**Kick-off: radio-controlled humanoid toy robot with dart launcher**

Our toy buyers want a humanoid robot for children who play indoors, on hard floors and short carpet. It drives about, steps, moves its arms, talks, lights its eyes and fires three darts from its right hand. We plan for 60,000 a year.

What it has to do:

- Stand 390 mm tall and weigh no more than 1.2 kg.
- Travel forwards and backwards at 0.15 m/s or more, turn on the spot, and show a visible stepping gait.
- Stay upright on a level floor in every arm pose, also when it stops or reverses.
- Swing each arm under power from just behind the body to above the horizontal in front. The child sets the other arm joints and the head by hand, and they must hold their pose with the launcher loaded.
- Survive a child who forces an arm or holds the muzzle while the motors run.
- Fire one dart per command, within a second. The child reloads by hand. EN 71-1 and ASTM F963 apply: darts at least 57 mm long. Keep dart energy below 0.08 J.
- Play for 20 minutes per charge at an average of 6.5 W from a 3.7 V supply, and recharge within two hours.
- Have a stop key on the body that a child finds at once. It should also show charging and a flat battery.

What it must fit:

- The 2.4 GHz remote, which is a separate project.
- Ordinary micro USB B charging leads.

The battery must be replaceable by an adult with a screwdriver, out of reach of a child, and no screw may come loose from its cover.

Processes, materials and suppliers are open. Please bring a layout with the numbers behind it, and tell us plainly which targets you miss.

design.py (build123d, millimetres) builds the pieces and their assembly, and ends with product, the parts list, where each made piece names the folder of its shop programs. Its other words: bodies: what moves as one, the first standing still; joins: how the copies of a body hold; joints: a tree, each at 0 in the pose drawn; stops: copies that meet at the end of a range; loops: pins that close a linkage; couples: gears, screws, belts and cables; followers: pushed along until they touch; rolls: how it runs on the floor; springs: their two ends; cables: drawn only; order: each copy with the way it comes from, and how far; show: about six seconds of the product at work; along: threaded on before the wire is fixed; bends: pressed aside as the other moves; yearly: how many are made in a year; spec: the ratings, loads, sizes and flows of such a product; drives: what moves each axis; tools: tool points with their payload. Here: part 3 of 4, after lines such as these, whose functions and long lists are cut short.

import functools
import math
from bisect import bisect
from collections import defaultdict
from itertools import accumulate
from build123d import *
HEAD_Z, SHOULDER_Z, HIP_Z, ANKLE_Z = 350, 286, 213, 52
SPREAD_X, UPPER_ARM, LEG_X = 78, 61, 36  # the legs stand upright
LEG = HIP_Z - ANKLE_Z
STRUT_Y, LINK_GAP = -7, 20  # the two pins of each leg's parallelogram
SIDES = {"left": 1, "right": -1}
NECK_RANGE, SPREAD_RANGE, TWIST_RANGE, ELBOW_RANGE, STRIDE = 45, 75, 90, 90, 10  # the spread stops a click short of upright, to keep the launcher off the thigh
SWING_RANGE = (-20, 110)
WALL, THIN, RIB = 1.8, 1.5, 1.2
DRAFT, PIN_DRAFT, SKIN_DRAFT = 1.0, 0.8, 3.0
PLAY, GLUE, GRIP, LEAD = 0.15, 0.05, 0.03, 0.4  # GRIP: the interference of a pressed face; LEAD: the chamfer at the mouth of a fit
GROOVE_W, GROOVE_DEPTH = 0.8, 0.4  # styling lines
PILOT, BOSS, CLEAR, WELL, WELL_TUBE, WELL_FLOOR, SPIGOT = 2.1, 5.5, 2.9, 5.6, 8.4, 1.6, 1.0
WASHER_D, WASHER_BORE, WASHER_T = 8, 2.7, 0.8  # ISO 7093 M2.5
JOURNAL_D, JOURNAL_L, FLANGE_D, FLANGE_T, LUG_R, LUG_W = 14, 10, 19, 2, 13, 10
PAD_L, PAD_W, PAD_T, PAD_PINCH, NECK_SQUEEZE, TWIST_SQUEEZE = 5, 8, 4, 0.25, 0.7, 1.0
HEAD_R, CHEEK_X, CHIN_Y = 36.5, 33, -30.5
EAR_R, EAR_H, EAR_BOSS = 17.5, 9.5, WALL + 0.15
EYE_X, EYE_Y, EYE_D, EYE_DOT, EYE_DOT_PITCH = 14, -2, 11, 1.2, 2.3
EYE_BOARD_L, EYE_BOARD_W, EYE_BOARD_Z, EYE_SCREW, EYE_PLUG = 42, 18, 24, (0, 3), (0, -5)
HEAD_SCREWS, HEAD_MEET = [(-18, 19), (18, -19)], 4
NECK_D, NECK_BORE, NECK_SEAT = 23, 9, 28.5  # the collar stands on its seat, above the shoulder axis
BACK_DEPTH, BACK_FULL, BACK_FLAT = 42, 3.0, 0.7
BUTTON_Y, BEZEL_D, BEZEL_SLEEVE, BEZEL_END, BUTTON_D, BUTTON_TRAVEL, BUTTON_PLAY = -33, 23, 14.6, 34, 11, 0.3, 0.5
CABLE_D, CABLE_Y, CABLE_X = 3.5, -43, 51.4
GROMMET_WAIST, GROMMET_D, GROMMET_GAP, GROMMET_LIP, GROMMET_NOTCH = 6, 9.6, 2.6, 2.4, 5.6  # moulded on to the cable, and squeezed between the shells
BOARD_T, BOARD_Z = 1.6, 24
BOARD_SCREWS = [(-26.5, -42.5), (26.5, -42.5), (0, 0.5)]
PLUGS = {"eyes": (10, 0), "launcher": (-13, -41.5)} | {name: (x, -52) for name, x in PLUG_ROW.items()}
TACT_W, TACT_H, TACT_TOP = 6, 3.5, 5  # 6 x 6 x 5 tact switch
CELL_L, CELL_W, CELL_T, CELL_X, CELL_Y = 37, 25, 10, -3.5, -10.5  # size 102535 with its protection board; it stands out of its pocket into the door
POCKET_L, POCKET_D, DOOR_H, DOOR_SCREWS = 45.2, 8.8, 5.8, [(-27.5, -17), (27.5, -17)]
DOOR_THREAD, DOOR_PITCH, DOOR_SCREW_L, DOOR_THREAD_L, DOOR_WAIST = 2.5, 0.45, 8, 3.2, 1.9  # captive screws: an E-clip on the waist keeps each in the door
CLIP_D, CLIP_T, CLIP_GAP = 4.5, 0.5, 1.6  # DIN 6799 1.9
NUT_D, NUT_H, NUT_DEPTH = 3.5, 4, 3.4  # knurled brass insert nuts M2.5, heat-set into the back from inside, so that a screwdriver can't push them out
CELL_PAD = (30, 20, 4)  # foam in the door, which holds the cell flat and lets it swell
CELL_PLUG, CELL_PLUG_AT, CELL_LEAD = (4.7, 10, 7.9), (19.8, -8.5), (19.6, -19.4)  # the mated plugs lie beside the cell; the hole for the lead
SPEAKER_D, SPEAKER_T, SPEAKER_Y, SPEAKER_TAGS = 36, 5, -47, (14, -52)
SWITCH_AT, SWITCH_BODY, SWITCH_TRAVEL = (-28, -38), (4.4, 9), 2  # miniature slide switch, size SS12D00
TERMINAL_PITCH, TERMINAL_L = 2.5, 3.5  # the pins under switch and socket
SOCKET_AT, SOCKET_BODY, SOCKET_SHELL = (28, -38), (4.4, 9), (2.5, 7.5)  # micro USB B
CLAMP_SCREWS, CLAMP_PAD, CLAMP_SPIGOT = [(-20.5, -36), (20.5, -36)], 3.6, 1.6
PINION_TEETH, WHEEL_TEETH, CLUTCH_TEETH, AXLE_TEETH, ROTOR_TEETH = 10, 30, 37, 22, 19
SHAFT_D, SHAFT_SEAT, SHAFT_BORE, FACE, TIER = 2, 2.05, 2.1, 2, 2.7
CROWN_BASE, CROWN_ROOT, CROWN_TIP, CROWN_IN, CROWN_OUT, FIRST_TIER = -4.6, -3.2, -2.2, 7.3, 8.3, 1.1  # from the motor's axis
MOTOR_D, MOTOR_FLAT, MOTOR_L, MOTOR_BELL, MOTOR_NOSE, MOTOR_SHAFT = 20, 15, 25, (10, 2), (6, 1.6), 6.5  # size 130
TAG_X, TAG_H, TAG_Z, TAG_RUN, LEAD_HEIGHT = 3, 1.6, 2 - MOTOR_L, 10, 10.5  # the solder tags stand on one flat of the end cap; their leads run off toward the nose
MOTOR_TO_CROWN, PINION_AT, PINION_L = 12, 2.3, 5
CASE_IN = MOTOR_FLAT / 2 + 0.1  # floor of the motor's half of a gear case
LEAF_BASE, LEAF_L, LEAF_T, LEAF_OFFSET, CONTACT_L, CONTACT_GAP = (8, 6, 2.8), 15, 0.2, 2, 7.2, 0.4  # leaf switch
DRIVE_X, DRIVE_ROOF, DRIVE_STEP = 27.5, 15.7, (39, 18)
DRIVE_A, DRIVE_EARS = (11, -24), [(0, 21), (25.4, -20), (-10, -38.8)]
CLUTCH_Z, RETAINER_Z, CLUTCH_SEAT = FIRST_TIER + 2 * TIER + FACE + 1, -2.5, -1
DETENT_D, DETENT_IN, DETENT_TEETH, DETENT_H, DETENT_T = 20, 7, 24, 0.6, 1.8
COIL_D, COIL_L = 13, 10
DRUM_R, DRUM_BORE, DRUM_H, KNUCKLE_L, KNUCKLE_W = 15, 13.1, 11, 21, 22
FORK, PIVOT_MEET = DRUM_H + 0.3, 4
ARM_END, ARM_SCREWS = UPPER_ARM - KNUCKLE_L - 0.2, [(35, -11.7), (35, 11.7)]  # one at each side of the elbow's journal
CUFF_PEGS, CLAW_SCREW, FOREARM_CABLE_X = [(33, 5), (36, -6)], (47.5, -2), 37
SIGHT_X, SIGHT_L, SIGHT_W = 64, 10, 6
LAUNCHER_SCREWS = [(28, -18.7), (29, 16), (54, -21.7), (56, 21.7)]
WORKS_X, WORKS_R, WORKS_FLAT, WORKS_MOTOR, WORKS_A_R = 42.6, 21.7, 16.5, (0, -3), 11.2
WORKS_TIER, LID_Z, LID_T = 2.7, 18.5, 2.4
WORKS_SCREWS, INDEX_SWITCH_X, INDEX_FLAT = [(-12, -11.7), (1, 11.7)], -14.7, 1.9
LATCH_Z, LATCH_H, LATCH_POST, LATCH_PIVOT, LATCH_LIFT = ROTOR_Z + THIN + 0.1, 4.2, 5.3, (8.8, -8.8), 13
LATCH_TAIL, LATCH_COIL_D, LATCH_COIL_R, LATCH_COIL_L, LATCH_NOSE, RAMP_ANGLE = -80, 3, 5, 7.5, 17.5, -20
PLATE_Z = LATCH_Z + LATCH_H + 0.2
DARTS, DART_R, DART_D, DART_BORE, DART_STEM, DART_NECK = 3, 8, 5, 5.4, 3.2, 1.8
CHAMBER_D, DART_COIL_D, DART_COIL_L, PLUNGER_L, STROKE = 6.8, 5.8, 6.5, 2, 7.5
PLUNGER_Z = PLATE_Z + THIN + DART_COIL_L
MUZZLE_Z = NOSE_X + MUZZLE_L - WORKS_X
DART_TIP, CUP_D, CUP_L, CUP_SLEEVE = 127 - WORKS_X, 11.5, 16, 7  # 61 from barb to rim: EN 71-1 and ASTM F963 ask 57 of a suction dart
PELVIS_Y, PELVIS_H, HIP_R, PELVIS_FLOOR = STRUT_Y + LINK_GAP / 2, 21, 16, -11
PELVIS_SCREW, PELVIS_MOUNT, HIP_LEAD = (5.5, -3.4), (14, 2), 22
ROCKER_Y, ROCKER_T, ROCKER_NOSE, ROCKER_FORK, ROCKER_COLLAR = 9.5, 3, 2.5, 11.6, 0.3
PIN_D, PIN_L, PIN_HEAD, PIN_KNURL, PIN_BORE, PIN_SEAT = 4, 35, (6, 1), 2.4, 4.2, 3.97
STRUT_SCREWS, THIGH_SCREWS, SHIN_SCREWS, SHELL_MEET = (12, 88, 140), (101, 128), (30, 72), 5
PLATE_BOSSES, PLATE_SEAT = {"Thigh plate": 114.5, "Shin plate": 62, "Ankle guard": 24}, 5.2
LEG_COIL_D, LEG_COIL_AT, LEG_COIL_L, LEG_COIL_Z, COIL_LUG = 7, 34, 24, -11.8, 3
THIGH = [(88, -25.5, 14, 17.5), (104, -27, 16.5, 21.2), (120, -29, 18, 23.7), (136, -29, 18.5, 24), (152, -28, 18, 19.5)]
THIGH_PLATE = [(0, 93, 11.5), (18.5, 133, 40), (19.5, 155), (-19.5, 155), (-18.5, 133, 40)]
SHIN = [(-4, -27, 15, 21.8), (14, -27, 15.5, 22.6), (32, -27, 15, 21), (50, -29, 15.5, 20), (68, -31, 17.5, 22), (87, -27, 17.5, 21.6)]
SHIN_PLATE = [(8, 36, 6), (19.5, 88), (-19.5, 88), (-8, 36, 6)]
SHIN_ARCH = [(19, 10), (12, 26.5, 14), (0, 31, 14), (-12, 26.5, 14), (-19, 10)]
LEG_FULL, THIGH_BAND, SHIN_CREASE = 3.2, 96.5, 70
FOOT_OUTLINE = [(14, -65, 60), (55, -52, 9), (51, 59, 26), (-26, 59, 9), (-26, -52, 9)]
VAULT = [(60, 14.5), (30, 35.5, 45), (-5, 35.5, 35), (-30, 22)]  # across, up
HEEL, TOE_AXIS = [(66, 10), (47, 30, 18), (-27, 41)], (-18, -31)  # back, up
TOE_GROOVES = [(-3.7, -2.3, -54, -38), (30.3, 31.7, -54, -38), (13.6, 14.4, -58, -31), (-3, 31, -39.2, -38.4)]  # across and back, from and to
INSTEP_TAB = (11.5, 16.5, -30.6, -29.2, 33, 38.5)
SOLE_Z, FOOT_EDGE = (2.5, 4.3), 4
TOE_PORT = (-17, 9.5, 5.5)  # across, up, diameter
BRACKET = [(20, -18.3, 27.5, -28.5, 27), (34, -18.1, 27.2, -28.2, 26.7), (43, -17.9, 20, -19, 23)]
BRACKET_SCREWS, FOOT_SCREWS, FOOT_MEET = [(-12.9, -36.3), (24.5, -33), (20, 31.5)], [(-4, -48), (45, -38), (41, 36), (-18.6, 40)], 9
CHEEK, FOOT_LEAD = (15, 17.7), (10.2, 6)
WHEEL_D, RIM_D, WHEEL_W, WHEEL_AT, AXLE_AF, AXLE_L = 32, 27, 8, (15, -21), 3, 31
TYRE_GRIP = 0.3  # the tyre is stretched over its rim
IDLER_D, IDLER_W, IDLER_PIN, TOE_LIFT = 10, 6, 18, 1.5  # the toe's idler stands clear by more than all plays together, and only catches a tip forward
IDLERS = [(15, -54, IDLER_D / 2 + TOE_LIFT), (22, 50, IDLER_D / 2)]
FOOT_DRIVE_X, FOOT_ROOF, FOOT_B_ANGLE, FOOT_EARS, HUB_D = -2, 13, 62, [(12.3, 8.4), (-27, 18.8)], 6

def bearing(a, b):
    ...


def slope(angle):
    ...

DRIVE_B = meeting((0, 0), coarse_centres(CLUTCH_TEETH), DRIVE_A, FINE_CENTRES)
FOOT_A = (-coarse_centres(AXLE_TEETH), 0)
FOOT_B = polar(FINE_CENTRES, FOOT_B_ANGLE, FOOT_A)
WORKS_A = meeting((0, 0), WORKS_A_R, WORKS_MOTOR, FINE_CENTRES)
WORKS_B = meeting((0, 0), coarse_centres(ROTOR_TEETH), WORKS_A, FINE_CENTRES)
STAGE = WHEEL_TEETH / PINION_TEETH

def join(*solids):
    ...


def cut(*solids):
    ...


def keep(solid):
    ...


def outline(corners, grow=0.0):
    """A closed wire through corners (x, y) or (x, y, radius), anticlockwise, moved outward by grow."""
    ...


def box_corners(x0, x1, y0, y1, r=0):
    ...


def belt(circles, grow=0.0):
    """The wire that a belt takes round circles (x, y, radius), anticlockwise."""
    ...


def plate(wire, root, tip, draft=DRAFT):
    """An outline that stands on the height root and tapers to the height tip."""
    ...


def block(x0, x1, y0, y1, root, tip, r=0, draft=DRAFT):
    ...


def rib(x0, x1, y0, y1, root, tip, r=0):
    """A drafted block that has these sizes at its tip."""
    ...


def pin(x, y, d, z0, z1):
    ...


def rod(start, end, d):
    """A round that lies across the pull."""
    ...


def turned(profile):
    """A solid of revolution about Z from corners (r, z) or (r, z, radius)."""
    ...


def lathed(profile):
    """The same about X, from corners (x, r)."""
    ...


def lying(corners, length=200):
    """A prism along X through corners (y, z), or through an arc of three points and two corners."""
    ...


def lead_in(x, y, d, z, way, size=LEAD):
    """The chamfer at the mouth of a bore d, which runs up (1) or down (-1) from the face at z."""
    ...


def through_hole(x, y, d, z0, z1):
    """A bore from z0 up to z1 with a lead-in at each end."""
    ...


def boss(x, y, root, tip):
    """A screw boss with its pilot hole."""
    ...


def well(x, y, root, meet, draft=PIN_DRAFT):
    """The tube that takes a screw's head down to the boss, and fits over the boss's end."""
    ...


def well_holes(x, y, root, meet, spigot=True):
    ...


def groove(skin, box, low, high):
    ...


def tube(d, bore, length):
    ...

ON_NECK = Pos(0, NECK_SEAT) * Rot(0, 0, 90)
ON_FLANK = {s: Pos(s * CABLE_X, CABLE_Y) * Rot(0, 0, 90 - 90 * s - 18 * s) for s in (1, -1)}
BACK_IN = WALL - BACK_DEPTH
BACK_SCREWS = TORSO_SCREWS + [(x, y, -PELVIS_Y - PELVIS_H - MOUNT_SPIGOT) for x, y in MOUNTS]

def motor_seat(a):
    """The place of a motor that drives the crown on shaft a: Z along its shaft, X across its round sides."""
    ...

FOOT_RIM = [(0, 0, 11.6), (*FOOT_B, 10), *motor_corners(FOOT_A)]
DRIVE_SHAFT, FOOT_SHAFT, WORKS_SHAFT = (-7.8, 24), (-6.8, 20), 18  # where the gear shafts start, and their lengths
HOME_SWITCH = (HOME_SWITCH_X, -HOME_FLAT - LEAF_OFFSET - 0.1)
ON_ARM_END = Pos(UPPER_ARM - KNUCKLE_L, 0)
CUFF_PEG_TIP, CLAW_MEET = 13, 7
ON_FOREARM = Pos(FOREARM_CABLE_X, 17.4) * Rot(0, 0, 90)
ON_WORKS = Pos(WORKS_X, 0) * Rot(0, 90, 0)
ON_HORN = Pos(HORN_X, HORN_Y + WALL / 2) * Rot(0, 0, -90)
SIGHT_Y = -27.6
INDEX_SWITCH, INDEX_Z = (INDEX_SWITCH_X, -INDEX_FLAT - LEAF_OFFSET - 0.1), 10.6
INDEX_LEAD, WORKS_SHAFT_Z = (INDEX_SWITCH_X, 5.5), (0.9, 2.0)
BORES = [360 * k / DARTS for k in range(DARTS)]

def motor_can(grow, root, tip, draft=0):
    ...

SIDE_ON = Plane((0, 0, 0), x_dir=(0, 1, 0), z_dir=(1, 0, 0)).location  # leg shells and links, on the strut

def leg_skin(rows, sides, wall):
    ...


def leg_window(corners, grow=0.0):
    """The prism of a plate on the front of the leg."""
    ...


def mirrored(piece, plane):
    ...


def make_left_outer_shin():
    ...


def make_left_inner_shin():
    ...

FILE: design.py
def make_right_outer_shin():
    return mirrored(make_left_outer_shin(), Plane.XY)


def make_right_inner_shin():
    return mirrored(make_left_inner_shin(), Plane.XY)


def leg_plate(rows, corners, low, high, boss_at, creases=()):
    """A plate that fills the window of two leg shells, with a seam down its middle, and is screwed to the strut."""
    skin = lambda wall: SIDE_ON * leg_skin(tuple(rows), (1, -1), wall - 0.2)
    lines = [(-GROOVE_W / 2, GROOVE_W / 2, low - 10, high + 1), *[(-25, 25, y, y + GROOVE_W) for y in creases]]
    with BuildPart() as part:
        join(leg_window(corners, -PLAY))
        keep(skin(0))
        for line in lines:
            cut(groove(skin, line, 4, 25))
        cut(skin(WALL).cut(boss(0, boss_at, 25, PLATE_SEAT + WELL_FLOOR)))
        keep(block(-30, 30, low, high, 25, 0, draft=PIN_DRAFT))
    return part.part


@functools.cache
def make_thigh_plate():
    with BuildPart() as part:
        add(leg_plate(THIGH, THIGH_PLATE, 100, 149.5, PLATE_BOSSES["Thigh plate"]))
        cut(*[plate(belt([(s * 14.5, 158, 11.3), (s * 25, 158, 11.3)]), 25, 3, PIN_DRAFT) for s in (1, -1)])  # scallops under the hip
    return part.part


@functools.cache
def make_shin_plate():
    return leg_plate(SHIN, SHIN_PLATE, 30, 85, PLATE_BOSSES["Shin plate"], [SHIN_CREASE])


@functools.cache
def make_ankle_guard():
    return leg_plate(SHIN, SHIN_ARCH, 17, 35, PLATE_BOSSES["Ankle guard"])


@functools.cache
def make_leg_pin():
    """Knurled under its head."""
    (d, h), r = PIN_HEAD, PIN_D / 2
    with BuildPart() as part:
        join(turned([(0, -PIN_L), (r - 0.4, -PIN_L), (r, -PIN_L + 0.6), (r, 0), (d / 2, 0), (d / 2, h, 0.4), (0, h)]))
    return part.part


# Feet

FOOT_CASE_HALF = (CASE_IN + FOOT_ROOF) / 2 + THIN
AXLE_Z = WHEEL_D / 2


def bracket_body(wall):
    rows = [(z - wall * k / 2, *sizes) for k, (z, *sizes) in enumerate(BRACKET)]
    return Solid.make_loft([outline(box_corners(*sizes, 3), -wall).translate((0, 0, z)) for z, *sizes in rows], ruled=True)


def bracket_blank():
    """It carries the leg's pins, stands on the sole's posts, and bears on the gear case with a rib across its whole width."""
    low, top, (wx, wy) = BRACKET[0][0], BRACKET[-1][0], WHEEL_AT
    case_top, (x0, x1) = AXLE_Z + FOOT_B[1] + 10.05, [FOOT_DRIVE_X + s * (FOOT_CASE_HALF + PLAY) for s in (-1, 1)]
    lug_roots = [(BRACKET[0][1] + 3.6, -27), (24, -26), (20, 25)]
    with BuildPart() as part:
        cheeks = [rib(s * CHEEK[0], s * (CHEEK[1] - 0.2), STRUT_Y - 6, STRUT_Y + LINK_GAP + 6, top - 1, ANKLE_Z + 5.5) for s in (1, -1)]
        join(bracket_body(0), *[c.fillet(5, c.faces().sort_by(Axis.Z)[-1].edges().filter_by(Axis.X)) for c in cheeks])
        join(rod((-4, -26.5, 27), (-4, -20, 27), 28) & block(-16, 10, -27.5, -15, 35, 45, draft=2))  # the arch on its front
        join(*[plate(belt([(*at, 3.1), (*root, 3.5)]), low, low + 2) for at, root in zip(BRACKET_SCREWS, lug_roots)])
        cut(bracket_body(WALL).cut(rib(x0 - 4, x1, wy - FOOT_B[0] - 0.8, wy - FOOT_B[0] + 0.8, top, case_top)))
        cut(rib(x0, x1, 23, 30, low - 1, AXLE_Z + 12.5), rib(x0, x1, wy - 11.6, -22, low - 1, AXLE_Z + 11.3), rib(-8, wx + WHEEL_W / 2 + 1, wy - 17, -22, low - 1, WHEEL_D - 0.2),  # ways for gear case and wheel
            *[pin(x, y, CLEAR, low - 1, low + 3) for x, y in BRACKET_SCREWS], pin(*FOOT_LEAD, 5, top - 4, top + 1))
    return part.part


def bracket_cores():
    return [rod((-CHEEK[1] - 1, y, ANKLE_Z), (70, y, ANKLE_Z), PIN_SEAT) for y in (STRUT_Y, STRUT_Y + LINK_GAP)]


@functools.cache
def make_left_ankle_bracket():
    with BuildPart() as part:
        add(bracket_blank())
        cut(*bracket_cores())
    return part.part


def make_right_ankle_bracket():
    return mirrored(make_left_ankle_bracket(), Plane.YZ)

@functools.cache
def foot_skin(wall):
    """A vault on upright sides, which curves down over the toes and is cut away over the heel."""
    vault = Plane.XZ.offset(-TOE_AXIS[0]) * Face(outline([(70, -5), *VAULT, (-40, -5)], -wall))
    across = Solid.extrude(vault, (0, 100, 0)).fuse(Solid.revolve(vault, 80, Axis((0, *TOE_AXIS), (1, 0, 0))))
    along = lying(outline([(70, -5), *HEEL, (-80, 50), (-80, -5)], -wall))
    shoe = (plate(outline(FOOT_OUTLINE, -wall), SOLE_Z[1], 40, SKIN_DRAFT) & across & along).solid()
    return shoe.fillet(FOOT_EDGE - wall, [edge for edge in shoe.edges() if edge.center().Z > SOLE_Z[1] + 0.1])


def idler_bearings(root, gap, length):
    return [rib(x + s * (IDLER_W / 2 + 0.4), x + s * (IDLER_W / 2 + 0.4 + length), y - 2.4, y + 2.4, root, z + gap) for x, y, z in IDLERS for s in (1, -1)]


def idler_grooves():
    return [rod((x - IDLER_PIN / 2 - 0.2, y, z), (x + IDLER_PIN / 2 + 0.2, y, z), SHAFT_D + 0.1) for x, y, z in IDLERS]


@functools.cache
def foot_blank():
    with BuildPart() as part:
        join(foot_skin(0))
        for line in TOE_GROOVES:
            cut(block(*line, 10, 40, draft=0).cut(foot_skin(GROOVE_DEPTH)))
        join(rib(*INSTEP_TAB))
        cut(foot_skin(WALL).cut(*[boss(x, y, 36, FOOT_MEET) for x, y in FOOT_SCREWS], *[r.cut(*idler_grooves()) for r in idler_bearings(36, 0.05, RIB)]))
        cut(plate(outline(box_corners(*BRACKET[0][1:], 3), 0.35), BRACKET[0][0], 40, PIN_DRAFT))
    return part.part


def toe_core():
    x, z, d = TOE_PORT
    return rod((x, -100, z), (x, -47, z), d)


@functools.cache
def make_left_foot_cover():
    with BuildPart() as part:
        add(foot_blank())
        cut(toe_core())
    return part.part


def make_right_foot_cover():
    return mirrored(make_left_foot_cover(), Plane.YZ)


@functools.cache
def make_left_sole():
    low, top = SOLE_Z
    (wx, wy), side = WHEEL_AT, FOOT_CASE_HALF + PLAY
    tail = wy - FOOT_RIM[-1][0] + FOOT_RIM[-1][2] + PLAY
    with BuildPart() as part:
        with BuildSketch(Plane.XY.offset(low)):
            add(Face(outline(FOOT_OUTLINE, -0.3)))
        extrude(amount=top - low)
        join(*[well(x, y, top - 0.5, FOOT_MEET) for x, y in FOOT_SCREWS], *[boss(x, y, top, BRACKET[0][0]) for x, y in BRACKET_SCREWS], *idler_bearings(top - 0.5, 0, 7),
             *[rib(FOOT_DRIVE_X + s * side, FOOT_DRIVE_X + s * (side + RIB), wy + 15, wy + 39, top - 0.5, top + 5) for s in (1, -1)],  # the gear case's cradle
             *[rib(x, x + THIN, wy - 2.5, wy + 2.5, top - 0.5, AXLE_Z + 2) for x in (FOOT_DRIVE_X - side - THIN - 0.3, wx + WHEEL_W / 2 + 1.3)],  # the axle's end stops
             rib(FOOT_DRIVE_X - 9, FOOT_DRIVE_X + 9, tail, tail + RIB, top - 0.5, top + 5), rib(FOOT_DRIVE_X - 4, FOOT_DRIVE_X + 9, wy - 11.75 - RIB, wy - 11.75, top - 0.5, AXLE_Z + 1))
        cut(*[h for x, y in FOOT_SCREWS for h in well_holes(x, y, 0, FOOT_MEET)], *idler_grooves(), block(wx - WHEEL_W / 2 - 1, wx + WHEEL_W / 2 + 1, wy - 11.6, wy + 11.6, 0, top, 1, 0),
            *[block(x - IDLER_W / 2 - 0.3, x + IDLER_W / 2 + 0.3, y - 5.4, y + 5.4, 0, top, 0.3, 0) for x, y, _ in IDLERS])
    return part.part


def make_right_sole():
    return mirrored(make_left_sole(), Plane.YZ)


@functools.cache
def make_wheel():
    """The axle is pressed to the floor of its bore, and then into the axle gear until the two hubs meet."""
    w, r, hub = WHEEL_W / 2, RIM_D / 2, FOOT_DRIVE_X + FOOT_CASE_HALF - WHEEL_AT[0]
    with BuildPart() as part:
        join(turned([(0, hub), (2.8, hub), (2.8, -w), (3.3, -w), (3.4, -0.9), (r - 1.7, -0.9), (r - 1.6, -w), (r + 1, -w), (r + 1, -w + 1), (r, -w + 1), (r - 0.08, w - LEAD), (r - 0.08 - LEAD, w), (r - 1.6, w),
                     (r - 1.7, 0.9), (3.4, 0.9), (3.3, w), (0, w)]))
        with BuildSketch(Plane.XY.offset(hub)):
            RegularPolygon(AXLE_AF / 2 - GRIP, 6, major_radius=False)
        extrude(amount=AXLE_L - 2 * FOOT_CASE_HALF, mode=Mode.SUBTRACT)
        cut(lead_in(0, 0, AXLE_AF - 0.2, hub, 1, 0.6))
    return part.part


@functools.cache
def make_tyre():
    w, r = WHEEL_W / 2, RIM_D / 2
    with BuildPart() as part:
        join(turned([(r - TYRE_GRIP, -w + 1), (WHEEL_D / 2, -w + 1, 0.6), (WHEEL_D / 2 - 0.08, w, 0.6), (r - TYRE_GRIP - 0.08, w)]))
    return part.part


@functools.cache
def make_axle():
    with BuildPart() as part:
        with BuildSketch():
            RegularPolygon(AXLE_AF / 2, 6, major_radius=False)
        extrude(amount=AXLE_L)
    return part.part


@functools.cache
def make_idler():
    w = IDLER_W / 2
    with BuildPart() as part:
        join(turned([(0, -w), (IDLER_D / 2 - 0.1, -w, 0.6), (IDLER_D / 2, 0), (IDLER_D / 2 - 0.1, w, 0.6), (0, w)]))
        cut(through_hole(0, 0, SHAFT_D + 0.25, -w, w))
    return part.part


# Springs, each as the tube that it fills: wire, outside, active coils, free length, fitted length

SPRINGS = {"clutch": (1.1, COIL_D, 3, 18.4, CLUTCH_Z - DETENT_H - DETENT_T - CLUTCH_SEAT), "spread": (1.2, COIL_D, 3.5, 19, COIL_L), "elbow": (1.0, COIL_D, 3.5, 19, COIL_L),
           "leg": (0.8, LEG_COIL_D, 11, 26, LEG_COIL_L), "dart": (0.5, DART_COIL_D, 8, 17, DART_COIL_L), "latch": (0.3, LATCH_COIL_D, 10, 9.5, LATCH_COIL_L)}


def spring(name):
    wire, outer, _, _, fitted = SPRINGS[name]
    return tube(outer, outer - 2 * wire, fitted)


@functools.cache
def make_clutch_spring():
    return spring("clutch")


@functools.cache
def make_spread_spring():
    return spring("spread")


@functools.cache
def make_elbow_spring():
    return spring("elbow")


@functools.cache
def make_leg_spring():
    return spring("leg")


@functools.cache
def make_dart_spring():
    return spring("dart")


@functools.cache
def make_latch_spring():
    return spring("latch")


# Bought parts


@functools.cache
def make_screw():
    with BuildPart() as part:
        join(turned([(0, -8), (0.25, -8), (1.3, -5.92), (1.3, 0), (2.45, 0), (2.45, 1.25), (1.65, 2.16), (0, 2.16)]))
        cut(block(-1.2, 1.2, -0.3, 0.3, 2.2, 1, draft=8), block(-0.3, 0.3, -1.2, 1.2, 2.2, 1, draft=8))
    return part.part


@functools.cache
def make_door_screw():
    """Pan head, a waist that slides in the door, and a short thread."""
    r, waist, tip = DOOR_THREAD / 2, DOOR_WAIST / 2, -DOOR_SCREW_L
    with BuildPart() as part:
        join(turned([(0, tip), (r - 0.3, tip), (r, tip + 0.3), (r, tip + DOOR_THREAD_L), (waist, tip + DOOR_THREAD_L), (waist, 0), (2.5, 0), (2.5, 1.25), (1.7, 2.1), (0, 2.1)]))
        cut(block(-1.2, 1.2, -0.3, 0.3, 2.2, 1, draft=8), block(-0.3, 0.3, -1.2, 1.2, 2.2, 1, draft=8))
    return part.part


@functools.cache
def make_door_clip():
    with BuildPart() as part:
        with BuildSketch():
            Circle(CLIP_D / 2)
            Circle(DOOR_WAIST / 2, mode=Mode.SUBTRACT)
            Rectangle(CLIP_D, CLIP_GAP, align=(Align.MIN, Align.CENTER), mode=Mode.SUBTRACT)
        extrude(amount=CLIP_T)
    return part.part


def make_door_nut():
    with BuildPart() as part:
        with BuildSketch():
            Circle(NUT_D / 2)
            Circle(DOOR_THREAD / 2, mode=Mode.SUBTRACT)
        extrude(amount=-NUT_H)
    return part.part


@functools.cache
def make_washer():
    return tube(WASHER_D, WASHER_BORE, WASHER_T)


def dowel(length):
    with BuildPart() as part:
        with BuildSketch():
            Circle(SHAFT_D / 2)
        extrude(amount=length)
        chamfer(part.edges().filter_by(GeomType.CIRCLE), 0.2)
    return part.part


@functools.cache
def make_short_shaft():
    return dowel(WORKS_SHAFT)


@functools.cache
def make_foot_gear_shaft():
    return dowel(FOOT_SHAFT[1])


@functools.cache
def make_shoulder_gear_shaft():
    return dowel(DRIVE_SHAFT[1])


@functools.cache
def make_motor():
    """With its two solder tags, and the capacitor between them."""
    flat = -MOTOR_FLAT / 2
    with BuildPart() as part:
        join(motor_can(0, 0, -MOTOR_L), pin(0, 0, MOTOR_NOSE[0], 0, MOTOR_NOSE[1]), pin(0, 0, MOTOR_BELL[0], -MOTOR_L, -MOTOR_L - MOTOR_BELL[1]))
        join(*[block(s * TAG_X - 0.8, s * TAG_X + 0.8, flat - TAG_H, flat, TAG_Z - 0.3, TAG_Z, draft=0) for s in (1, -1)], block(0.8 - TAG_X, TAG_X - 0.8, flat - 1.4, flat, TAG_Z - 1.2, TAG_Z + 1, draft=0))
        cut(pin(0, 0, SHAFT_D + 0.06, -MOTOR_L + 1, 2), pin(0, 0, 13.2, -19, -3))
    return part.part


@functools.cache
def make_motor_armature():
    with BuildPart() as part:
        join(pin(0, 0, SHAFT_D, -MOTOR_L + 1.1, MOTOR_SHAFT), pin(0, 0, 12.6, -18.8, -3.2))
    return part.part


@functools.cache
def make_leaf_switch():
    """Its base with the screw hole, and the fixed contact."""
    (length, width, height), contact = LEAF_BASE, LEAF_OFFSET - LEAF_T - CONTACT_GAP
    with BuildPart() as part:
        with BuildSketch():
            Rectangle(length, width)
            Circle(CLEAR / 2, mode=Mode.SUBTRACT)
        extrude(amount=height)
        join(block(length / 2, length / 2 + CONTACT_L, contact - LEAF_T, contact, 0.4, height - 0.4, draft=0))
    return part.part


@functools.cache
def make_switch_leaf():
    with BuildPart() as part:
        join(block(LEAF_BASE[0] / 2, LEAF_BASE[0] / 2 + LEAF_L, LEAF_OFFSET - LEAF_T, LEAF_OFFSET, 0.4, LEAF_BASE[2] - 0.4, draft=0))
    return part.part


def make_tact_switch():
    with BuildPart() as part:
        with BuildSketch():
            Rectangle(TACT_W, TACT_W)
        extrude(amount=TACT_H)
        cut(pin(0, 0, 3.6, 1.5 - BUTTON_TRAVEL, TACT_H))
    return part.part


def make_tact_plunger():
    with BuildPart() as part:
        join(pin(0, 0, 3.5, 1.5, TACT_TOP))
    return part.part


def terminals(*steps):
    return [block(-0.4, 0.4, k * TERMINAL_PITCH - 0.25, k * TERMINAL_PITCH + 0.25, SPEAKER_T, SPEAKER_T + TERMINAL_L, draft=0) for k in steps]


def make_power_switch():
    w, l = SWITCH_BODY
    with BuildPart() as part:
        with BuildSketch():
            Rectangle(w, l)
        extrude(amount=SPEAKER_T)
        join(*terminals(-1, 0, 1))
        cut(block(-1.5, 1.5, -2, 2 + SWITCH_TRAVEL, 0, 2.5, draft=0).translate((0, -0.5, 0)))
    return part.part


def make_power_slider():
    with BuildPart() as part:
        join(block(-1.45, 1.45, -2.5, 1.5, 0.05, 2.45, draft=0), block(-1, 1, -1, 1, -WALL - 2, 0.05, draft=0))
    return part.part


def make_charging_socket():
    """Its shell passes through the back's wall."""
    with BuildPart() as part:
        with BuildSketch():
            Rectangle(*SOCKET_BODY)
        extrude(amount=SPEAKER_T)
        with BuildSketch():
            RectangleRounded(*SOCKET_SHELL, 0.8)
        extrude(amount=-WALL - 0.3)
        join(*terminals(-1, 0))
        cut(block(-0.93, 0.93, -3.45, 3.45, -WALL - 1, 1.5, 0.5, 0))  # micro USB B: 6.9 x 1.85
    return part.part


def make_cell():
    with BuildPart() as part:
        with BuildSketch():
            RectangleRounded(CELL_L, CELL_W, 2)
        extrude(amount=CELL_T)
        fillet(part.edges().filter_by(Axis.Z, reverse=True), 1.5)
    return part.part


def make_cell_plug():
    with BuildPart() as part:
        with BuildSketch():
            Rectangle(*CELL_PLUG[:2])
        extrude(amount=CELL_PLUG[2])
    return part.part


def make_speaker():
    with BuildPart() as part:
        join(turned([(0, 1.5), (SPEAKER_D / 2 - 2, 0.5), (SPEAKER_D / 2 - 2, 0), (SPEAKER_D / 2, 0), (SPEAKER_D / 2, 2.5), (9, 3), (9, SPEAKER_T), (0, SPEAKER_T)]))
    return part.part


@functools.cache
def make_grommet():
    """Along X, with the shell's wall in its waist; its inner flange takes a pull on the cable."""
    half = GROMMET_GAP / 2
    with BuildPart() as part:
        join(lathed([(-half - GROMMET_LIP, CABLE_D / 2), (half + 0.6, CABLE_D / 2), (half + 0.6, GROMMET_WAIST / 2 + 0.5), (half, GROMMET_WAIST / 2 + 0.5), (half, GROMMET_WAIST / 2),
                     (-half, GROMMET_WAIST / 2), (-half, GROMMET_D / 2), (-half - GROMMET_LIP, GROMMET_D / 2)]))
    return part.part


# Where each copy lies, the body that it moves with, and the order in which it goes in

places, bodies = defaultdict(list), defaultdict(list)
joints, joins, stops, loops, couples, followers, springs, bends, drives, cables, order = ([] for _ in range(11))
FRONT = Plane.XZ.location
TORSO, HEAD, HIPS = Pos(0, 0, SHOULDER_Z) * FRONT, Pos(0, 0, HEAD_Z) * FRONT, Pos(0, PELVIS_Y, HIP_Z) * FRONT
FLIP, UP, DOWN, OUT = Rot(0, 180, 0), (0, 0, 1), (0, 0, -1), (1, 0, 0)
bodies["torso"] = []


def point(frame, *p):
    return [round(v, 4) for v in (frame * Pos(*p)).position]


def way(frame, v):
    return [round(b - a, 6) for a, b in zip(frame.position, (frame * Pos(*v)).position)]


def copy(piece, body, place):
    places[piece].append(place)
    bodies[body].append(f"{piece}-{len(places[piece])}")
    return bodies[body][-1]


def put(steps, names, frame=None, come=UP, travel=60):
    """One step of assembly; come is the side of the frame that it comes from."""
    steps.append({"put": [names] if isinstance(names, str) else names} | ({"from": way(frame, come), "travel": travel} if steps and frame else {}))
    return names


def fit(steps, piece, body, place, come=UP, travel=60):
    return put(steps, copy(piece, body, place), place, come, travel)


def put_group(steps, name, group, frame=None, come=UP, travel=90):
    first = not steps
    steps += [{"group": name, "steps": group}, {"put": ["@" + name]} | ({} if first else {"from": way(frame, come), "travel": travel})]


def screw(steps, body, frame, x, y, z, toward=1):
    """A screw whose head bears at z, and whose shank runs toward +Z or -Z."""
    return fit(steps, "Screw", body, frame * Pos(x, y, z) * Rot(0, 90 + 90 * toward, 0))


def hinge(name, on, frame, axis=UP, at=(0, 0, 0), moves=None, **words):
    joints.append({"name": name, "type": "hinge", "on": on, "moves": moves or name, "at": point(frame, *at), "axis": way(frame, axis)} | words)


def slide(name, on, frame, axis, travel, **words):
    joints.append({"name": name, "type": "slide", "on": on, "moves": name, "at": point(frame, 0, 0, 0), "axis": way(frame, axis), "range": travel} | words)


def stop(joint, at, *between):
    stops.append({"joint": joint, "at": at, "between": list(between)})


def coil(steps, kind, place, seat, pushes, come=UP, **words):
    name = fit(steps, f"{kind.capitalize()} spring", seat, place, come)
    springs.append({"copy": name, "from": [seat, point(place, 0, 0, 0)], "to": [pushes, point(place, 0, 0, SPRINGS[kind][-1])]} | words)
    return name


def in_mesh(at, teeth, other, other_teeth, other_turn):
    """The turn of a gear at "at" whose gap takes the other's tooth."""
    line = bearing(other, at)
    return line + 180 + 180 / teeth - (other_turn - line) * other_teeth / teeth


def gear_train(name, on, frame, output, gears):
    """Gears (body, piece, shaft, z), from the output (joint, copy, teeth, sense) back toward the motor. Gives all their copies, and the last one's joint and turn."""
    joint, mate, teeth, sense = output
    at, turn, placed = (0, 0), 0, []
    for body, piece, shaft, z in gears:
        at, turn = shaft, in_mesh(shaft, PINION_TEETH, at, teeth, turn)
        gear = copy(piece, f"{name} {body}", frame * Pos(*at, z) * Rot(0, 0, turn))
        hinge(f"{name} {body}", on, frame, at=(*at, z + 1))
        couples.append({"follows": f"{name} {body}", "drive": joint, "ratio": -sense * teeth / PINION_TEETH, "between": [gear, mate]})
        joint, mate, teeth, sense = f"{name} {body}", gear, WHEEL_TEETH, 1
        placed.append(gear)
    return placed, joint, turn


def motor(name, on, seat, turn, drive, mate):
    """The motor, its armature and its pinion, which turns the gear "mate"."""
    body = f"{name} motor"
    can, armature, pinion = copy("Motor", on, seat), copy("Motor armature", body, seat), copy("Motor pinion", body, seat * Pos(0, 0, PINION_AT) * Rot(0, 0, turn))
    hinge(body, on, seat)
    joins.append([pinion, armature, "press"])
    couples.append({"follows": body, "drive": drive, "ratio": -STAGE, "between": [pinion, mate]})
    return [can, armature], pinion


def crown_drive(steps, name, on, frame, output, gears, shafts, shaft_piece, shaft_z):
    """Loads a gear case from its gear half: shafts, gears, the motor, and the crown last."""
    for at in shafts:
        fit(steps, shaft_piece, on, frame * Pos(*at, shaft_z), DOWN)
    placed, crown, turn = gear_train(name, on, frame, output, [*gears, ("crown", "Crown gear", shafts[0], 0)])
    seat, unit = frame * motor_seat(shafts[0]), []
    pair, pinion = motor(name, on, seat, 270 - STAGE * (turn - 180) + 180 / PINION_TEETH, crown, placed[-1])
    for gear in placed[:-1]:
        put(steps, gear, frame, DOWN)
    put(unit, pair)
    put(unit, pinion, seat)
    put_group(steps, f"{name} motor", unit, frame, DOWN)
    put(steps, placed[-1], frame, DOWN)
    return pair


def leaf_switch(steps, body, place, come, cam):
    _, leaf = put(steps, [copy("Leaf switch", body, place), copy("Switch leaf", body, place)], place, come)
    bends.append([leaf, cam])


def shoulder_drive(side, frame, knuckle):
    steps, clutch, name = [], [], f"{side} shoulder"
    body = name
    fit(steps, "Shoulder gear case", "torso", frame)
    shaft = fit(clutch, "Shoulder shaft", body, frame)
    joins.append([shaft, knuckle, "press"])
    wheel = fit(clutch, "Clutch wheel", body, frame * Pos(0, 0, CLUTCH_Z), DOWN)
    fit(clutch, "Detent disc", body, frame * Pos(0, 0, CLUTCH_Z), DOWN)
    coil(clutch, "clutch", frame * Pos(0, 0, CLUTCH_SEAT), body, body, DOWN)
    retainer = fit(clutch, "Clutch retainer", body, frame, DOWN)
    joins.append([shaft, retainer, "press"])
    screw(clutch, body, frame, 0, 0, RETAINER_Z - 1.5 - WELL_FLOOR)
    put_group(steps, f"{name} clutch", clutch, frame, DOWN)
    tiers = [("final gear", "Final gear", DRIVE_B, FIRST_TIER + 2 * TIER), ("third gear", "Compound gear", DRIVE_A, FIRST_TIER + TIER), ("second gear", "Compound gear", DRIVE_B, FIRST_TIER)]
    pair = crown_drive(steps, name, "torso", frame, (f"{name} swing", wheel, CLUTCH_TEETH, -SIDES[side]), tiers, (DRIVE_A, DRIVE_B), "Shoulder gear shaft", DRIVE_SHAFT[0])
    z = RETAINER_Z + 0.2 - LEAF_BASE[2]
    leaf_switch(steps, "torso", frame * Pos(*HOME_SWITCH, z), DOWN, retainer)
    screw(steps, "torso", frame, *HOME_SWITCH, z)
    fit(steps, "Shoulder motor case", "torso", frame, DOWN)
    for ear in DRIVE_EARS:
        screw(steps, "torso", frame, *ear, -WELL_FLOOR - SPIGOT)
    drives.append({"joint": f"{name} swing", "by": pair, "rated": 0.2, "peak": 0.3, "speed": 140})
    return steps


def detent(steps, joint, kind, frame, fork, drum_body):
    """The greased disc that slides on the fork's keys, and the spring that presses it into the knuckle's teeth."""
    floor, body = DRUM_H - WALL, f"{joint} detent"
    knuckle = fit(steps, "Knuckle", drum_body, frame, DOWN)
    disc = fit(steps, "Detent disc", body, frame * Pos(0, 0, floor), DOWN)
    slide(body, fork, frame * Pos(0, 0, floor - 1.5), DOWN, [0, DETENT_H])
    followers.append({"joint": body, "between": [disc, knuckle], "toward": -1})
    coil(steps, kind, frame * Pos(0, 0, floor - DETENT_H - DETENT_T - COIL_L), fork, body, DOWN)
    return knuckle, disc


def launcher_works(frame):
    steps, rotor, on, body = [], [], "right forearm", "launcher rotor"
    fit(steps, "Launcher gear case", on, frame)
    for at, z in zip((WORKS_A, WORKS_B), WORKS_SHAFT_Z):
        fit(steps, "Short shaft", on, frame * Pos(*at, z))
    hub, lid = copy("Rotor", body, frame), copy("Launcher lid", on, frame)
    hinge(body, on, frame, at=(0, 0, LID_Z + 1))
    tiers = [("final gear", "Final gear", WORKS_B, 3), ("third gear", "Compound gear", WORKS_A, 2), ("second gear", "Compound gear", WORKS_B, 1), ("first gear", "Compound gear", WORKS_A, 0)]
    placed, first, turn = gear_train("launcher", on, frame, (body, hub, ROTOR_TEETH, 1), [(*g[:3], WORKS_TIER + g[3] * TIER) for g in tiers])
    pair, pinion = motor("launcher", on, frame * Pos(*WORKS_MOTOR), in_mesh(WORKS_MOTOR, PINION_TEETH, WORKS_A, WHEEL_TEETH, turn), first, placed[-1])
    drives.append({"joint": body, "by": pair, "rated": 0.1, "peak": 0.2, "speed": 270})
    put(steps, pair, frame, DOWN)
    for name in [pinion, *placed[::-1]]:
        put(steps, name, frame)
    leaf_switch(steps, on, frame * Pos(*INDEX_SWITCH, INDEX_Z), UP, hub)
    screw(steps, on, frame, *INDEX_SWITCH, INDEX_Z + LEAF_BASE[2], -1)
    put(steps, lid, frame)
    for at in WORKS_SCREWS:
        screw(steps, on, frame, *at, 0)
    barrels = fit(rotor, "Barrel block", body, frame)
    bores = {k: frame * Rot(0, 0, angle) for k, angle in enumerate(BORES, 1)}
    for k, bore in bores.items():
        fit(rotor, "Plunger", f"plunger {k}", bore * Pos(DART_R, 0, PLUNGER_Z), DOWN)
        coil(rotor, "dart", bore * Pos(DART_R, 0, PLATE_Z + THIN), body, f"plunger {k}", DOWN)
    fit(rotor, "Spring plate", body, frame * Pos(0, 0, PLATE_Z), DOWN)
    for (k, bore), angle in zip(bores.items(), BORES):
        shaft, plunger = fit(rotor, "Dart shaft", f"dart {k}", bore * Pos(DART_R, 0, 0) * Rot(0, -90, 0), OUT, 70), f"Plunger-{k}"
        latch = fit(rotor, "Latch", f"latch {k}", bore * Pos(0, 0, LATCH_Z), OUT)
        coil(rotor, "latch", bore * Rot(0, 0, LATCH_TAIL) * Pos(LATCH_COIL_R, 0, LATCH_Z + 2) * Rot(0, 90, 0), body, f"latch {k}", OUT)
        hinge(f"latch {k}", body, bore, DOWN, (*LATCH_PIVOT, LATCH_Z + 2), range=[0, LATCH_LIFT])
        slide(f"dart {k}", body, bore * Pos(DART_R, 0, MUZZLE_Z), UP, [0, 30], comes_out=True, after={body: (RAMP_ANGLE - LATCH_TAIL - angle) % 360}, holds_by=[latch, shaft])
        slide(f"plunger {k}", body, bore * Pos(DART_R, 0, PLUNGER_Z + 1), UP, [0, STROKE])
        followers.extend([{"joint": f"latch {k}", "between": [latch, lid], "toward": -1}, {"joint": f"plunger {k}", "between": [plunger, shaft], "toward": 1}])
        stop(f"latch {k}", 0, latch, hub)
        stop(f"plunger {k}", STROKE, plunger, barrels)
    put(rotor, hub, frame, DOWN)
    for bore in bores.values():
        screw(rotor, body, bore, *LATCH_PIVOT, PLATE_Z + THIN + RIB, -1)
    fit(rotor, "Muzzle", body, frame)
    for k, bore in bores.items():
        joins.append([fit(rotor, "Dart cup", f"dart {k}", bore * Pos(DART_R, 0, DART_TIP)), f"Dart shaft-{k}", "overmould"])
    put_group(steps, "rotor", rotor, frame)
    return steps


def forearm(side, frame):
    steps, body, kind = [], f"{side} forearm", "Forearm" if side == "left" else "Launcher"
    front = fit(steps, f"{kind} front", body, frame)
    knuckle, disc = detent(steps, f"{side} elbow", "elbow", frame, body, f"{side} elbow block")
    if side == "left":
        joins.append([fit(steps, "Forearm cover", body, frame), front, "glue"])
        fit(steps, "Claw front", body, frame, DOWN)
        fit(steps, "Claw back", body, frame, DOWN)
        fit(steps, "Grommet", body, frame * ON_FOREARM, DOWN)
        screws = [(*CLAW_SCREW, CLAW_MEET)]
    else:
        put_group(steps, "launcher works", launcher_works(frame * ON_WORKS), frame, DOWN)
        joins.append([put(steps, copy("Sight window", body, frame * Pos(SIGHT_X, SIGHT_Y + WALL + 0.1) * Rot(90, 0, 0)), frame, DOWN), front, "glue"])
        fit(steps, "Grommet", body, frame * ON_HORN, DOWN)
        screws = [(x, y, 0) for x, y in LAUNCHER_SCREWS]
    fit(steps, f"{kind} back", body, frame, DOWN)
    for x, y, meet in [(0, 0, PIVOT_MEET), *screws]:
        screw(steps, body, frame, x, y, meet - WELL_FLOOR)
    hinge(f"{side} elbow", f"{side} elbow block", frame, (0, 0, SIDES[side]), moves=body, range=[-ELBOW_RANGE, ELBOW_RANGE], holds_by=[disc, knuckle])
    for end in (-ELBOW_RANGE, ELBOW_RANGE):
        stop(f"{side} elbow", end, front, knuckle)
    return steps, knuckle


def friction_pad(steps, body, on_journal, squeeze):
    return fit(steps, "Friction pad", body, on_journal * Pos(-JOURNAL_L / 2 + 0.1, 0, squeeze - JOURNAL_D / 2 - PAD_T))


def arm(side):
    s, steps, back, body = SIDES[side], [], [], f"{side} upper arm"
    frame = TORSO * Pos(s * SPREAD_X, 0) * Rot(0, 0, 90 - 90 * s)
    elbows[side] = frame * Pos(UPPER_ARM, 0)
    front = fit(steps, "Upper arm front", body, frame)
    joins.append([fit(steps, "Shoulder cap", body, frame), front, "glue"])
    knuckle, disc = detent(steps, f"{side} shoulder spread", "spread", frame, body, f"{side} shoulder")
    lower, elbow_knuckle = forearm(side, elbows[side])
    put_group(steps, f"{side} forearm", lower, frame, DOWN)
    rear = fit(back, "Upper arm back", body, frame)
    pad = friction_pad(back, body, frame * ON_ARM_END, TWIST_SQUEEZE)
    put_group(steps, f"{side} upper arm back", back, frame, DOWN)
    screw(steps, body, frame, 0, 0, PIVOT_MEET - WELL_FLOOR)
    for x, y in ARM_SCREWS:
        screw(steps, body, frame, x, y, -SPIGOT - WELL_FLOOR)
    gearboxes[side] = Pos(0, 0, SHOULDER_Z) * Rot(0, 0, 90 - 90 * s) * Plane.YZ.offset(DRIVE_X).location
    put_group(steps, f"{side} shoulder drive", shoulder_drive(side, gearboxes[side], knuckle), gearboxes[side], DOWN)
    hinge(f"{side} shoulder swing", "torso", TORSO, (-1, 0, 0), (s * (SPREAD_X - KNUCKLE_L - 5), 0, 0), f"{side} shoulder", range=list(SWING_RANGE))
    hinge(f"{side} shoulder spread", f"{side} shoulder", frame, (0, 0, s), moves=body, range=[-SPREAD_RANGE, SPREAD_RANGE], holds_by=[disc, knuckle])
    hinge(f"{side} arm twist", body, frame, OUT, (ARM_END - 5, 0, 0), f"{side} elbow block", range=[-TWIST_RANGE, TWIST_RANGE], holds_by=[pad, elbow_knuckle])
    for end, half in ((1, front), (-1, rear)):
        stop(f"{side} shoulder spread", end * SPREAD_RANGE, front, knuckle)
        stop(f"{side} arm twist", end * TWIST_RANGE, elbow_knuckle, half)
    for end, shell in zip(SWING_RANGE, ("Chest-1", "Back-1")[::s]):
        stop(f"{side} shoulder swing", end, knuckle, shell)
    return steps


def foot(side):
    s, steps, box, wheel, body, name = SIDES[side], [], [], [], f"{side} foot", f"{side} wheel"
    frame, hand = Pos(s * LEG_X, 0, 0), side.capitalize()
    middle = (FOOT_ROOF - CASE_IN) / 2
    drive = foot_drives[side] = frame * Plane((s * FOOT_DRIVE_X + middle, WHEEL_AT[1], AXLE_Z), x_dir=(0, -1, 0), z_dir=(-1, 0, 0)).location
    fit(steps, f"{hand} sole", body, frame)
    fit(box, "Foot gear case", body, drive)
    gear = fit(box, "Axle gear", name, drive, DOWN)
    tiers = [("final gear", "Final gear", FOOT_A, FIRST_TIER + TIER), ("second gear", "Compound gear", FOOT_B, FIRST_TIER)]
    pair = crown_drive(box, body, body, drive, (name, gear, AXLE_TEETH, -1), tiers, (FOOT_A, FOOT_B), "Foot gear shaft", FOOT_SHAFT[0])
    fit(box, "Foot motor case", body, drive, DOWN)
    for ear in FOOT_EARS:
        screw(box, body, drive, *ear, -WELL_FLOOR - SPIGOT)
    outward = drive * Pos(0, 0, middle) * Rot(0, 90 + 90 * s, 0)
    on_axle = outward * Pos(0, 0, WHEEL_AT[0] - FOOT_DRIVE_X)
    hub, tyre = fit(wheel, "Wheel", name, on_axle), fit(wheel, "Tyre", name, on_axle)
    axle = fit(wheel, "Axle", name, outward * Pos(0, 0, -FOOT_CASE_HALF), DOWN)
    joins.extend([[axle, gear, "press"], [hub, axle, "press"], [tyre, hub, "press"]])
    put_group(box, name, wheel, outward)
    put_group(steps, f"{side} foot drive", box, frame)
    hinge(name, body, frame, OUT, (s * FOOT_DRIVE_X, WHEEL_AT[1], AXLE_Z))
    drives.append({"joint": name, "by": pair, "rated": 0.045, "peak": 0.1, "speed": 700})
    wheels.append([name, tyre])
    for end, (x, y, z) in zip(("toe", "heel"), IDLERS):
        at, unit = frame * Pos(s * x, y, z) * Rot(0, 90, 0), []
        fit(unit, "Short shaft", body, at * Pos(0, 0, -IDLER_PIN / 2))
        idler = fit(unit, "Idler", f"{side} {end} idler", at)
        wheels.extend([[f"{side} {end} idler", idler]] * (end == "heel"))
        hinge(f"{side} {end} idler", body, at)
        put_group(steps, f"{side} {end} idler", unit, frame)
    bracket = fit(steps, f"{hand} ankle bracket", body, frame)
    for x, y in BRACKET_SCREWS:
        screw(steps, body, frame, s * x, y, BRACKET[0][0] + 2, -1)
    fit(steps, f"{hand} foot cover", body, frame)
    for x, y in FOOT_SCREWS:
        screw(steps, body, frame, s * x, y, FOOT_MEET - WELL_FLOOR)
    return steps, bracket


def leg_pin(steps, body, s, x, y, z, holder):
    joins.append([fit(steps, "Leg pin", body, Pos(s * x, y, z) * Rot(0, 90 * s, 0)), holder, "press"])

def leg(side):
    s, steps, strut, body, link_body = SIDES[side], [], [], f"{side} leg", f"{side} link"
    frame = Pos(s * LEG_X, STRUT_Y, ANKLE_Z) * FRONT
    shoe, bracket = foot(side)
    put_group(steps, f"{side} foot", shoe)
    fit(strut, "Strut front", body, frame)
    for piece, y in PLATE_BOSSES.items():
        fit(strut, piece, body, frame)
        screw(strut, body, frame, 0, y, PLATE_SEAT)
    back = fit(strut, "Strut back", body, frame, DOWN)
    for y in STRUT_SCREWS:
        screw(strut, body, frame, 0, y, -WELL_FLOOR)
    put_group(steps, f"{side} strut", strut, frame, (0, 1, 0))
    leg_pin(steps, f"{side} foot", s, LEG_X + CHEEK[1], STRUT_Y, ANKLE_Z, bracket)
    coil(steps, "leg", frame * Pos(0, LEG_COIL_AT, LEG_COIL_Z) * Rot(-90, 0, 0), body, link_body, (0, 1, 0), window=True)
    link = fit(steps, "Rear link", link_body, frame * Pos(0, 0, -LINK_GAP) * SIDE_ON, (0, -1, 0))
    leg_pin(steps, f"{side} foot", s, LEG_X + CHEEK[1], STRUT_Y + LINK_GAP, ANKLE_Z, bracket)
    for limb_name, screws in (("shin", SHIN_SCREWS), ("thigh", THIGH_SCREWS)):
        for half, come in (("outer", s), ("inner", -s)):
            fit(steps, f"{side.capitalize()} {half} {limb_name}", body, frame * SIDE_ON, (0, 0, come))
        for x in screws:
            screw(steps, body, frame * SIDE_ON, x, 0, s * (SHELL_MEET - WELL_FLOOR), s)
    hinge(f"{side} hip", "torso", frame, (-1, 0, 0), (0, LEG, 0), body, range=[-STRIDE, STRIDE])
    hinge(f"{side} ankle", body, frame, OUT, moves=f"{side} foot", range=[-STRIDE, STRIDE])
    hinge(link_body, "torso", frame, (-1, 0, 0), (0, LEG, -LINK_GAP), range=[-STRIDE, STRIDE])
    loops.append({"between": [link_body, f"{side} foot"], "at": point(frame, 0, 0, -LINK_GAP), "axis": [1, 0, 0]})
    couples.append({"follows": "hip rocker", "drive": link_body, "ratio": ROCKER_Y / LEG_X, "between": ["Rocker-1", link]} if s > 0 else
                   {"follows": link_body, "drive": "hip rocker", "ratio": -LEG_X / ROCKER_Y, "between": [link, "Rocker-1"]})
    for end in (-STRIDE, STRIDE):
        stop(f"{side} hip", end, back, link)
    return steps


def hips():
    steps, rocker = [], Pos(0, PELVIS_Y, HIP_Z + ROCKER_Y)
    front = fit(steps, "Pelvis half", "torso", HIPS)
    fit(steps, "Rocker", "hip rocker", rocker, (0, 1, 0))
    hinge("hip rocker", "torso", rocker)
    fit(steps, "Hip cable", "torso", HIPS, DOWN)
    for side, s in SIDES.items():
        put_group(steps, f"{side} leg", leg(side), HIPS, (0, -1, 0), 50)
        leg_pin(steps, "torso", s, LEG_X + HIP_R - 0.1, STRUT_Y, HIP_Z, front)
    back = fit(steps, "Pelvis half", "torso", HIPS * FLIP)
    for frame in (HIPS, HIPS * FLIP):
        screw(steps, "torso", frame, *PELVIS_SCREW, -WELL_FLOOR)
    for s in (1, -1):
        leg_pin(steps, "torso", s, LEG_X + HIP_R - 0.1, STRUT_Y + LINK_GAP, HIP_Z, back)
    return steps


def head():
    steps = []
    face = fit(steps, "Face", "head", HEAD)
    for lens in ("Visor", "Mouth"):
        joins.append([fit(steps, lens, "head", HEAD), face, "glue"])
    fit(steps, "Eye board", "head", HEAD * Pos(0, EYE_Y, EYE_BOARD_Z - BOARD_T), DOWN)
    screw(steps, "head", HEAD, *EYE_SCREW, EYE_BOARD_Z - BOARD_T)
    for side, s in SIDES.items():
        ear, at = [], HEAD * Pos(s * CHEEK_X, 0) * Rot(0, 90 * s, 0)
        fit(ear, "Ear", "head", at)
        fit(ear, "Washer", "head", at * Pos(0, 0, -EAR_BOSS - WASHER_T), DOWN)
        screw(ear, "head", at, 0, 0, -EAR_BOSS - WASHER_T)
        put_group(steps, f"{side} ear", ear, HEAD, DOWN)
    neck = fit(steps, "Neck", "head", TORSO * ON_NECK, DOWN)
    fit(steps, "Head back", "head", HEAD, DOWN)
    for x, y in HEAD_SCREWS:
        screw(steps, "head", HEAD, x, y, HEAD_MEET - WELL_FLOOR)
    joins.append([fit(steps, "Crown", "head", Pos(0, 0, HEAD_Z) * Rot(0, 0, 180)), face, "glue"])
    return steps, neck


def back_shell():
    steps = []
    shell = fit(steps, "Back", "torso", TORSO)
    pad = friction_pad(steps, "torso", TORSO * ON_NECK, NECK_SQUEEZE)
    for x, y in DOOR_SCREWS:
        joins.append([fit(steps, "Door nut", "torso", TORSO * Pos(x, y, NUT_DEPTH + NUT_H - BACK_DEPTH)), shell, "press"])
    fit(steps, "Speaker", "torso", TORSO * Pos(0, SPEAKER_Y, BACK_IN))
    at = TORSO * Pos(*SWITCH_AT, BACK_IN)
    switch, slider = put(steps, [copy("Power switch", "torso", at), copy("Power slider", "power switch", at)], at)
    slide("power switch", "torso", at, (0, 1, 0), [0, SWITCH_TRAVEL], holds_by=[switch, slider])
    for end in (0, SWITCH_TRAVEL):
        stop("power switch", end, slider, switch)
    fit(steps, "Charging socket", "torso", TORSO * Pos(*SOCKET_AT, BACK_IN))
    fit(steps, "Speaker clamp", "torso", TORSO * Pos(0, 0, BACK_IN + SPEAKER_T))
    for x, y in CLAMP_SCREWS:
        screw(steps, "torso", TORSO, x, y, BACK_IN + SPEAKER_T + CLAMP_PAD, -1)
    return steps, shell, pad


def torso(steps):
    board, at = [], TORSO * Pos(0, BUTTON_Y, 0)
    chest = fit(steps, "Chest", "torso", TORSO)
    joins.append([fit(steps, "Chest inlay", "torso", TORSO), chest, "glue"])
    bezel = fit(steps, "Bezel", "torso", at)
    button = fit(steps, "Button", "button", at, DOWN)
    laminate = fit(board, "Main board", "torso", TORSO * Pos(0, 0, BOARD_Z) * FLIP)
    switch, plunger = put(board, [copy("Tact switch", "torso", at * Pos(0, 0, BOARD_Z)), copy("Tact plunger", "button", at * Pos(0, 0, BOARD_Z))], at)
    joins.extend([[bezel, chest, "glue"], [switch, laminate, "solder"]])
    slide("button", "torso", at * Pos(0, 0, BEZEL_END + 3), DOWN, [-BUTTON_PLAY, BUTTON_TRAVEL], holds_by=[switch, plunger])  # in its free play the button leaves the plunger behind
    stop("button", -BUTTON_PLAY, button, bezel)
    stop("button", BUTTON_TRAVEL, plunger, switch)
    put_group(steps, "main board", board, TORSO, DOWN)
    for x, y in BOARD_SCREWS:
        screw(steps, "torso", TORSO, x, y, BOARD_Z - BOARD_T)
    put_group(steps, "legs", hips(), TORSO, DOWN, 120)
    for side, s in SIDES.items():
        put_group(steps, f"{side} arm", arm(side), TORSO, DOWN)
        fit(steps, "Grommet", "torso", TORSO * ON_FLANK[s], DOWN)
    top, neck = head()
    put_group(steps, "head", top, TORSO, DOWN)
    rear, shell, pad = back_shell()
    put_group(steps, "back", rear, TORSO, DOWN)
    hinge("neck", "torso", TORSO, (0, 1, 0), (0, NECK_SEAT - 5, 0), "head", range=[-NECK_RANGE, NECK_RANGE], holds_by=[pad, neck])
    stop("neck", NECK_RANGE, neck, chest)
    stop("neck", -NECK_RANGE, neck, shell)
    for x, y, meet in BACK_SCREWS:
        screw(steps, "torso", TORSO, x, y, meet - WELL_FLOOR)
    fit(steps, "Cell", "torso", TORSO * Pos(CELL_X, CELL_Y, POCKET_D - CELL_T - BACK_DEPTH), DOWN)
    fit(steps, "Cell plug", "torso", TORSO * Pos(*CELL_PLUG_AT, POCKET_D - CELL_PLUG[2] - BACK_DEPTH), DOWN)
    door, at = [], TORSO * Pos(0, CELL_Y, -BACK_DEPTH) * FLIP
    cover = fit(door, "Cell door", "torso", at)
    joins.append([fit(door, "Cell pad", "torso", at * Pos(-CELL_X, 0, DOOR_H - THIN - CELL_PAD[2]), DOWN), cover, "glue"])
    for x, y in DOOR_SCREWS:
        fit(door, "Door screw", "torso", TORSO * Pos(x, y, -BACK_DEPTH - WELL_FLOOR) * FLIP)
        fit(door, "Door clip", "torso", TORSO * Pos(x, y, -BACK_DEPTH) * Rot(0, 0, 90), (-1, 0, 0), 20)
    put_group(steps, "cell door", door, at)


elbows, gearboxes, foot_drives, wheels = {}, {}, {}, []
torso(order)


# Leads


def course(route, radius, beside=0.0):
    """A cable's way round corners (body, point) of that radius, or the largest that fits; it may run beside the route."""
    corners = [Vector(p) for _, p in route]
    runs = [b - a for a, b in zip(corners, corners[1:])]
    ways = [r.normalized() for r in runs]
    wanted = [0, *[radius * slope(a.get_angle(b) / 2) for a, b in zip(ways, ways[1:])], 0]
    room = [min(1, 0.98 * r.length / (a + b + 1e-9)) for r, a, b in zip(runs, wanted, wanted[1:])]
    aside = (Vector(0, 1, 0) if abs(ways[0].X) > 0.99 else Vector(OUT) - ways[0] * ways[0].X).normalized() * beside
    through = [(route[0][0], corners[0] + aside, ways[0])]
    for k, (a, b) in enumerate(zip(ways, ways[1:]), 1):
        reach = wanted[k] * min(room[k - 1], room[k])
        through.append((route[k][0], corners[k] - a * reach + aside, a))
        aside -= (a + b) * (aside.dot(b) / (1 + a.dot(b)))
        through += [(route[k][0], corners[k] + b * reach + aside, b)] * (reach > 0.1)
    through.append((route[-1][0], corners[-1] + aside, ways[-1]))
    return [[body, [round(v, 2) for v in p], [round(v, 4) for v in w]] for body, p, w in through]


def twin(route, tags=(), d=0.9, pitch=1.25):
    """Two leads side by side. They may part at the end, each to the nearer of two tags (body, point)."""
    leads = [course(route, 3.6 * d + abs(pitch) / 2, beside) for beside in (pitch / 2, -pitch / 2)]
    tags = min((tags, tags[::-1]), key=lambda pair: sum(math.dist(lead[-1][1], p) for lead, (_, p) in zip(leads, pair)))
    for lead, (body, p) in zip(leads, tags):
        lead.append([body, p, lead[-1][2]])
    cables.extend({"d": d, "finish": f"{colour} plastic", "through": lead} for colour, lead in zip(("red", "black"), leads))


def on(body, frame, *points):
    return [(body, point(frame, *p)) for p in points]


def from_plug(plug, depth, *points, shift=0.0):
    """A route from a plug of the main board, straight back to that depth and on through the torso."""
    x, y = PLUGS[plug]
    return on("torso", TORSO, (x + shift, y, BOARD_Z - BOARD_T), (x + shift, y, depth), *points)


def to_motor(route, body, seat):
    """A twin lead that comes along the flat of a motor, clear of its gear case, and ends on its tags."""
    tag, along = -MOTOR_FLAT / 2 - TAG_H + 0.5, [(0, -LEAD_HEIGHT, TAG_Z + TAG_RUN + k) for k in (5, 0)]
    twin(route + on(body, seat, *along), on(body, seat, (TAG_X, tag, TAG_Z), (-TAG_X, tag, TAG_Z)))


def slack(plug, lane, depth):
    """A route from a plug that goes up between the shoulder drives and down again: 90 mm to spare, so that it can be plugged in with the back laid beside the chest."""
    return from_plug(plug, depth, (lane, PLUGS[plug][1] + 2, depth), (lane, -8, depth), (lane, -8, -21))
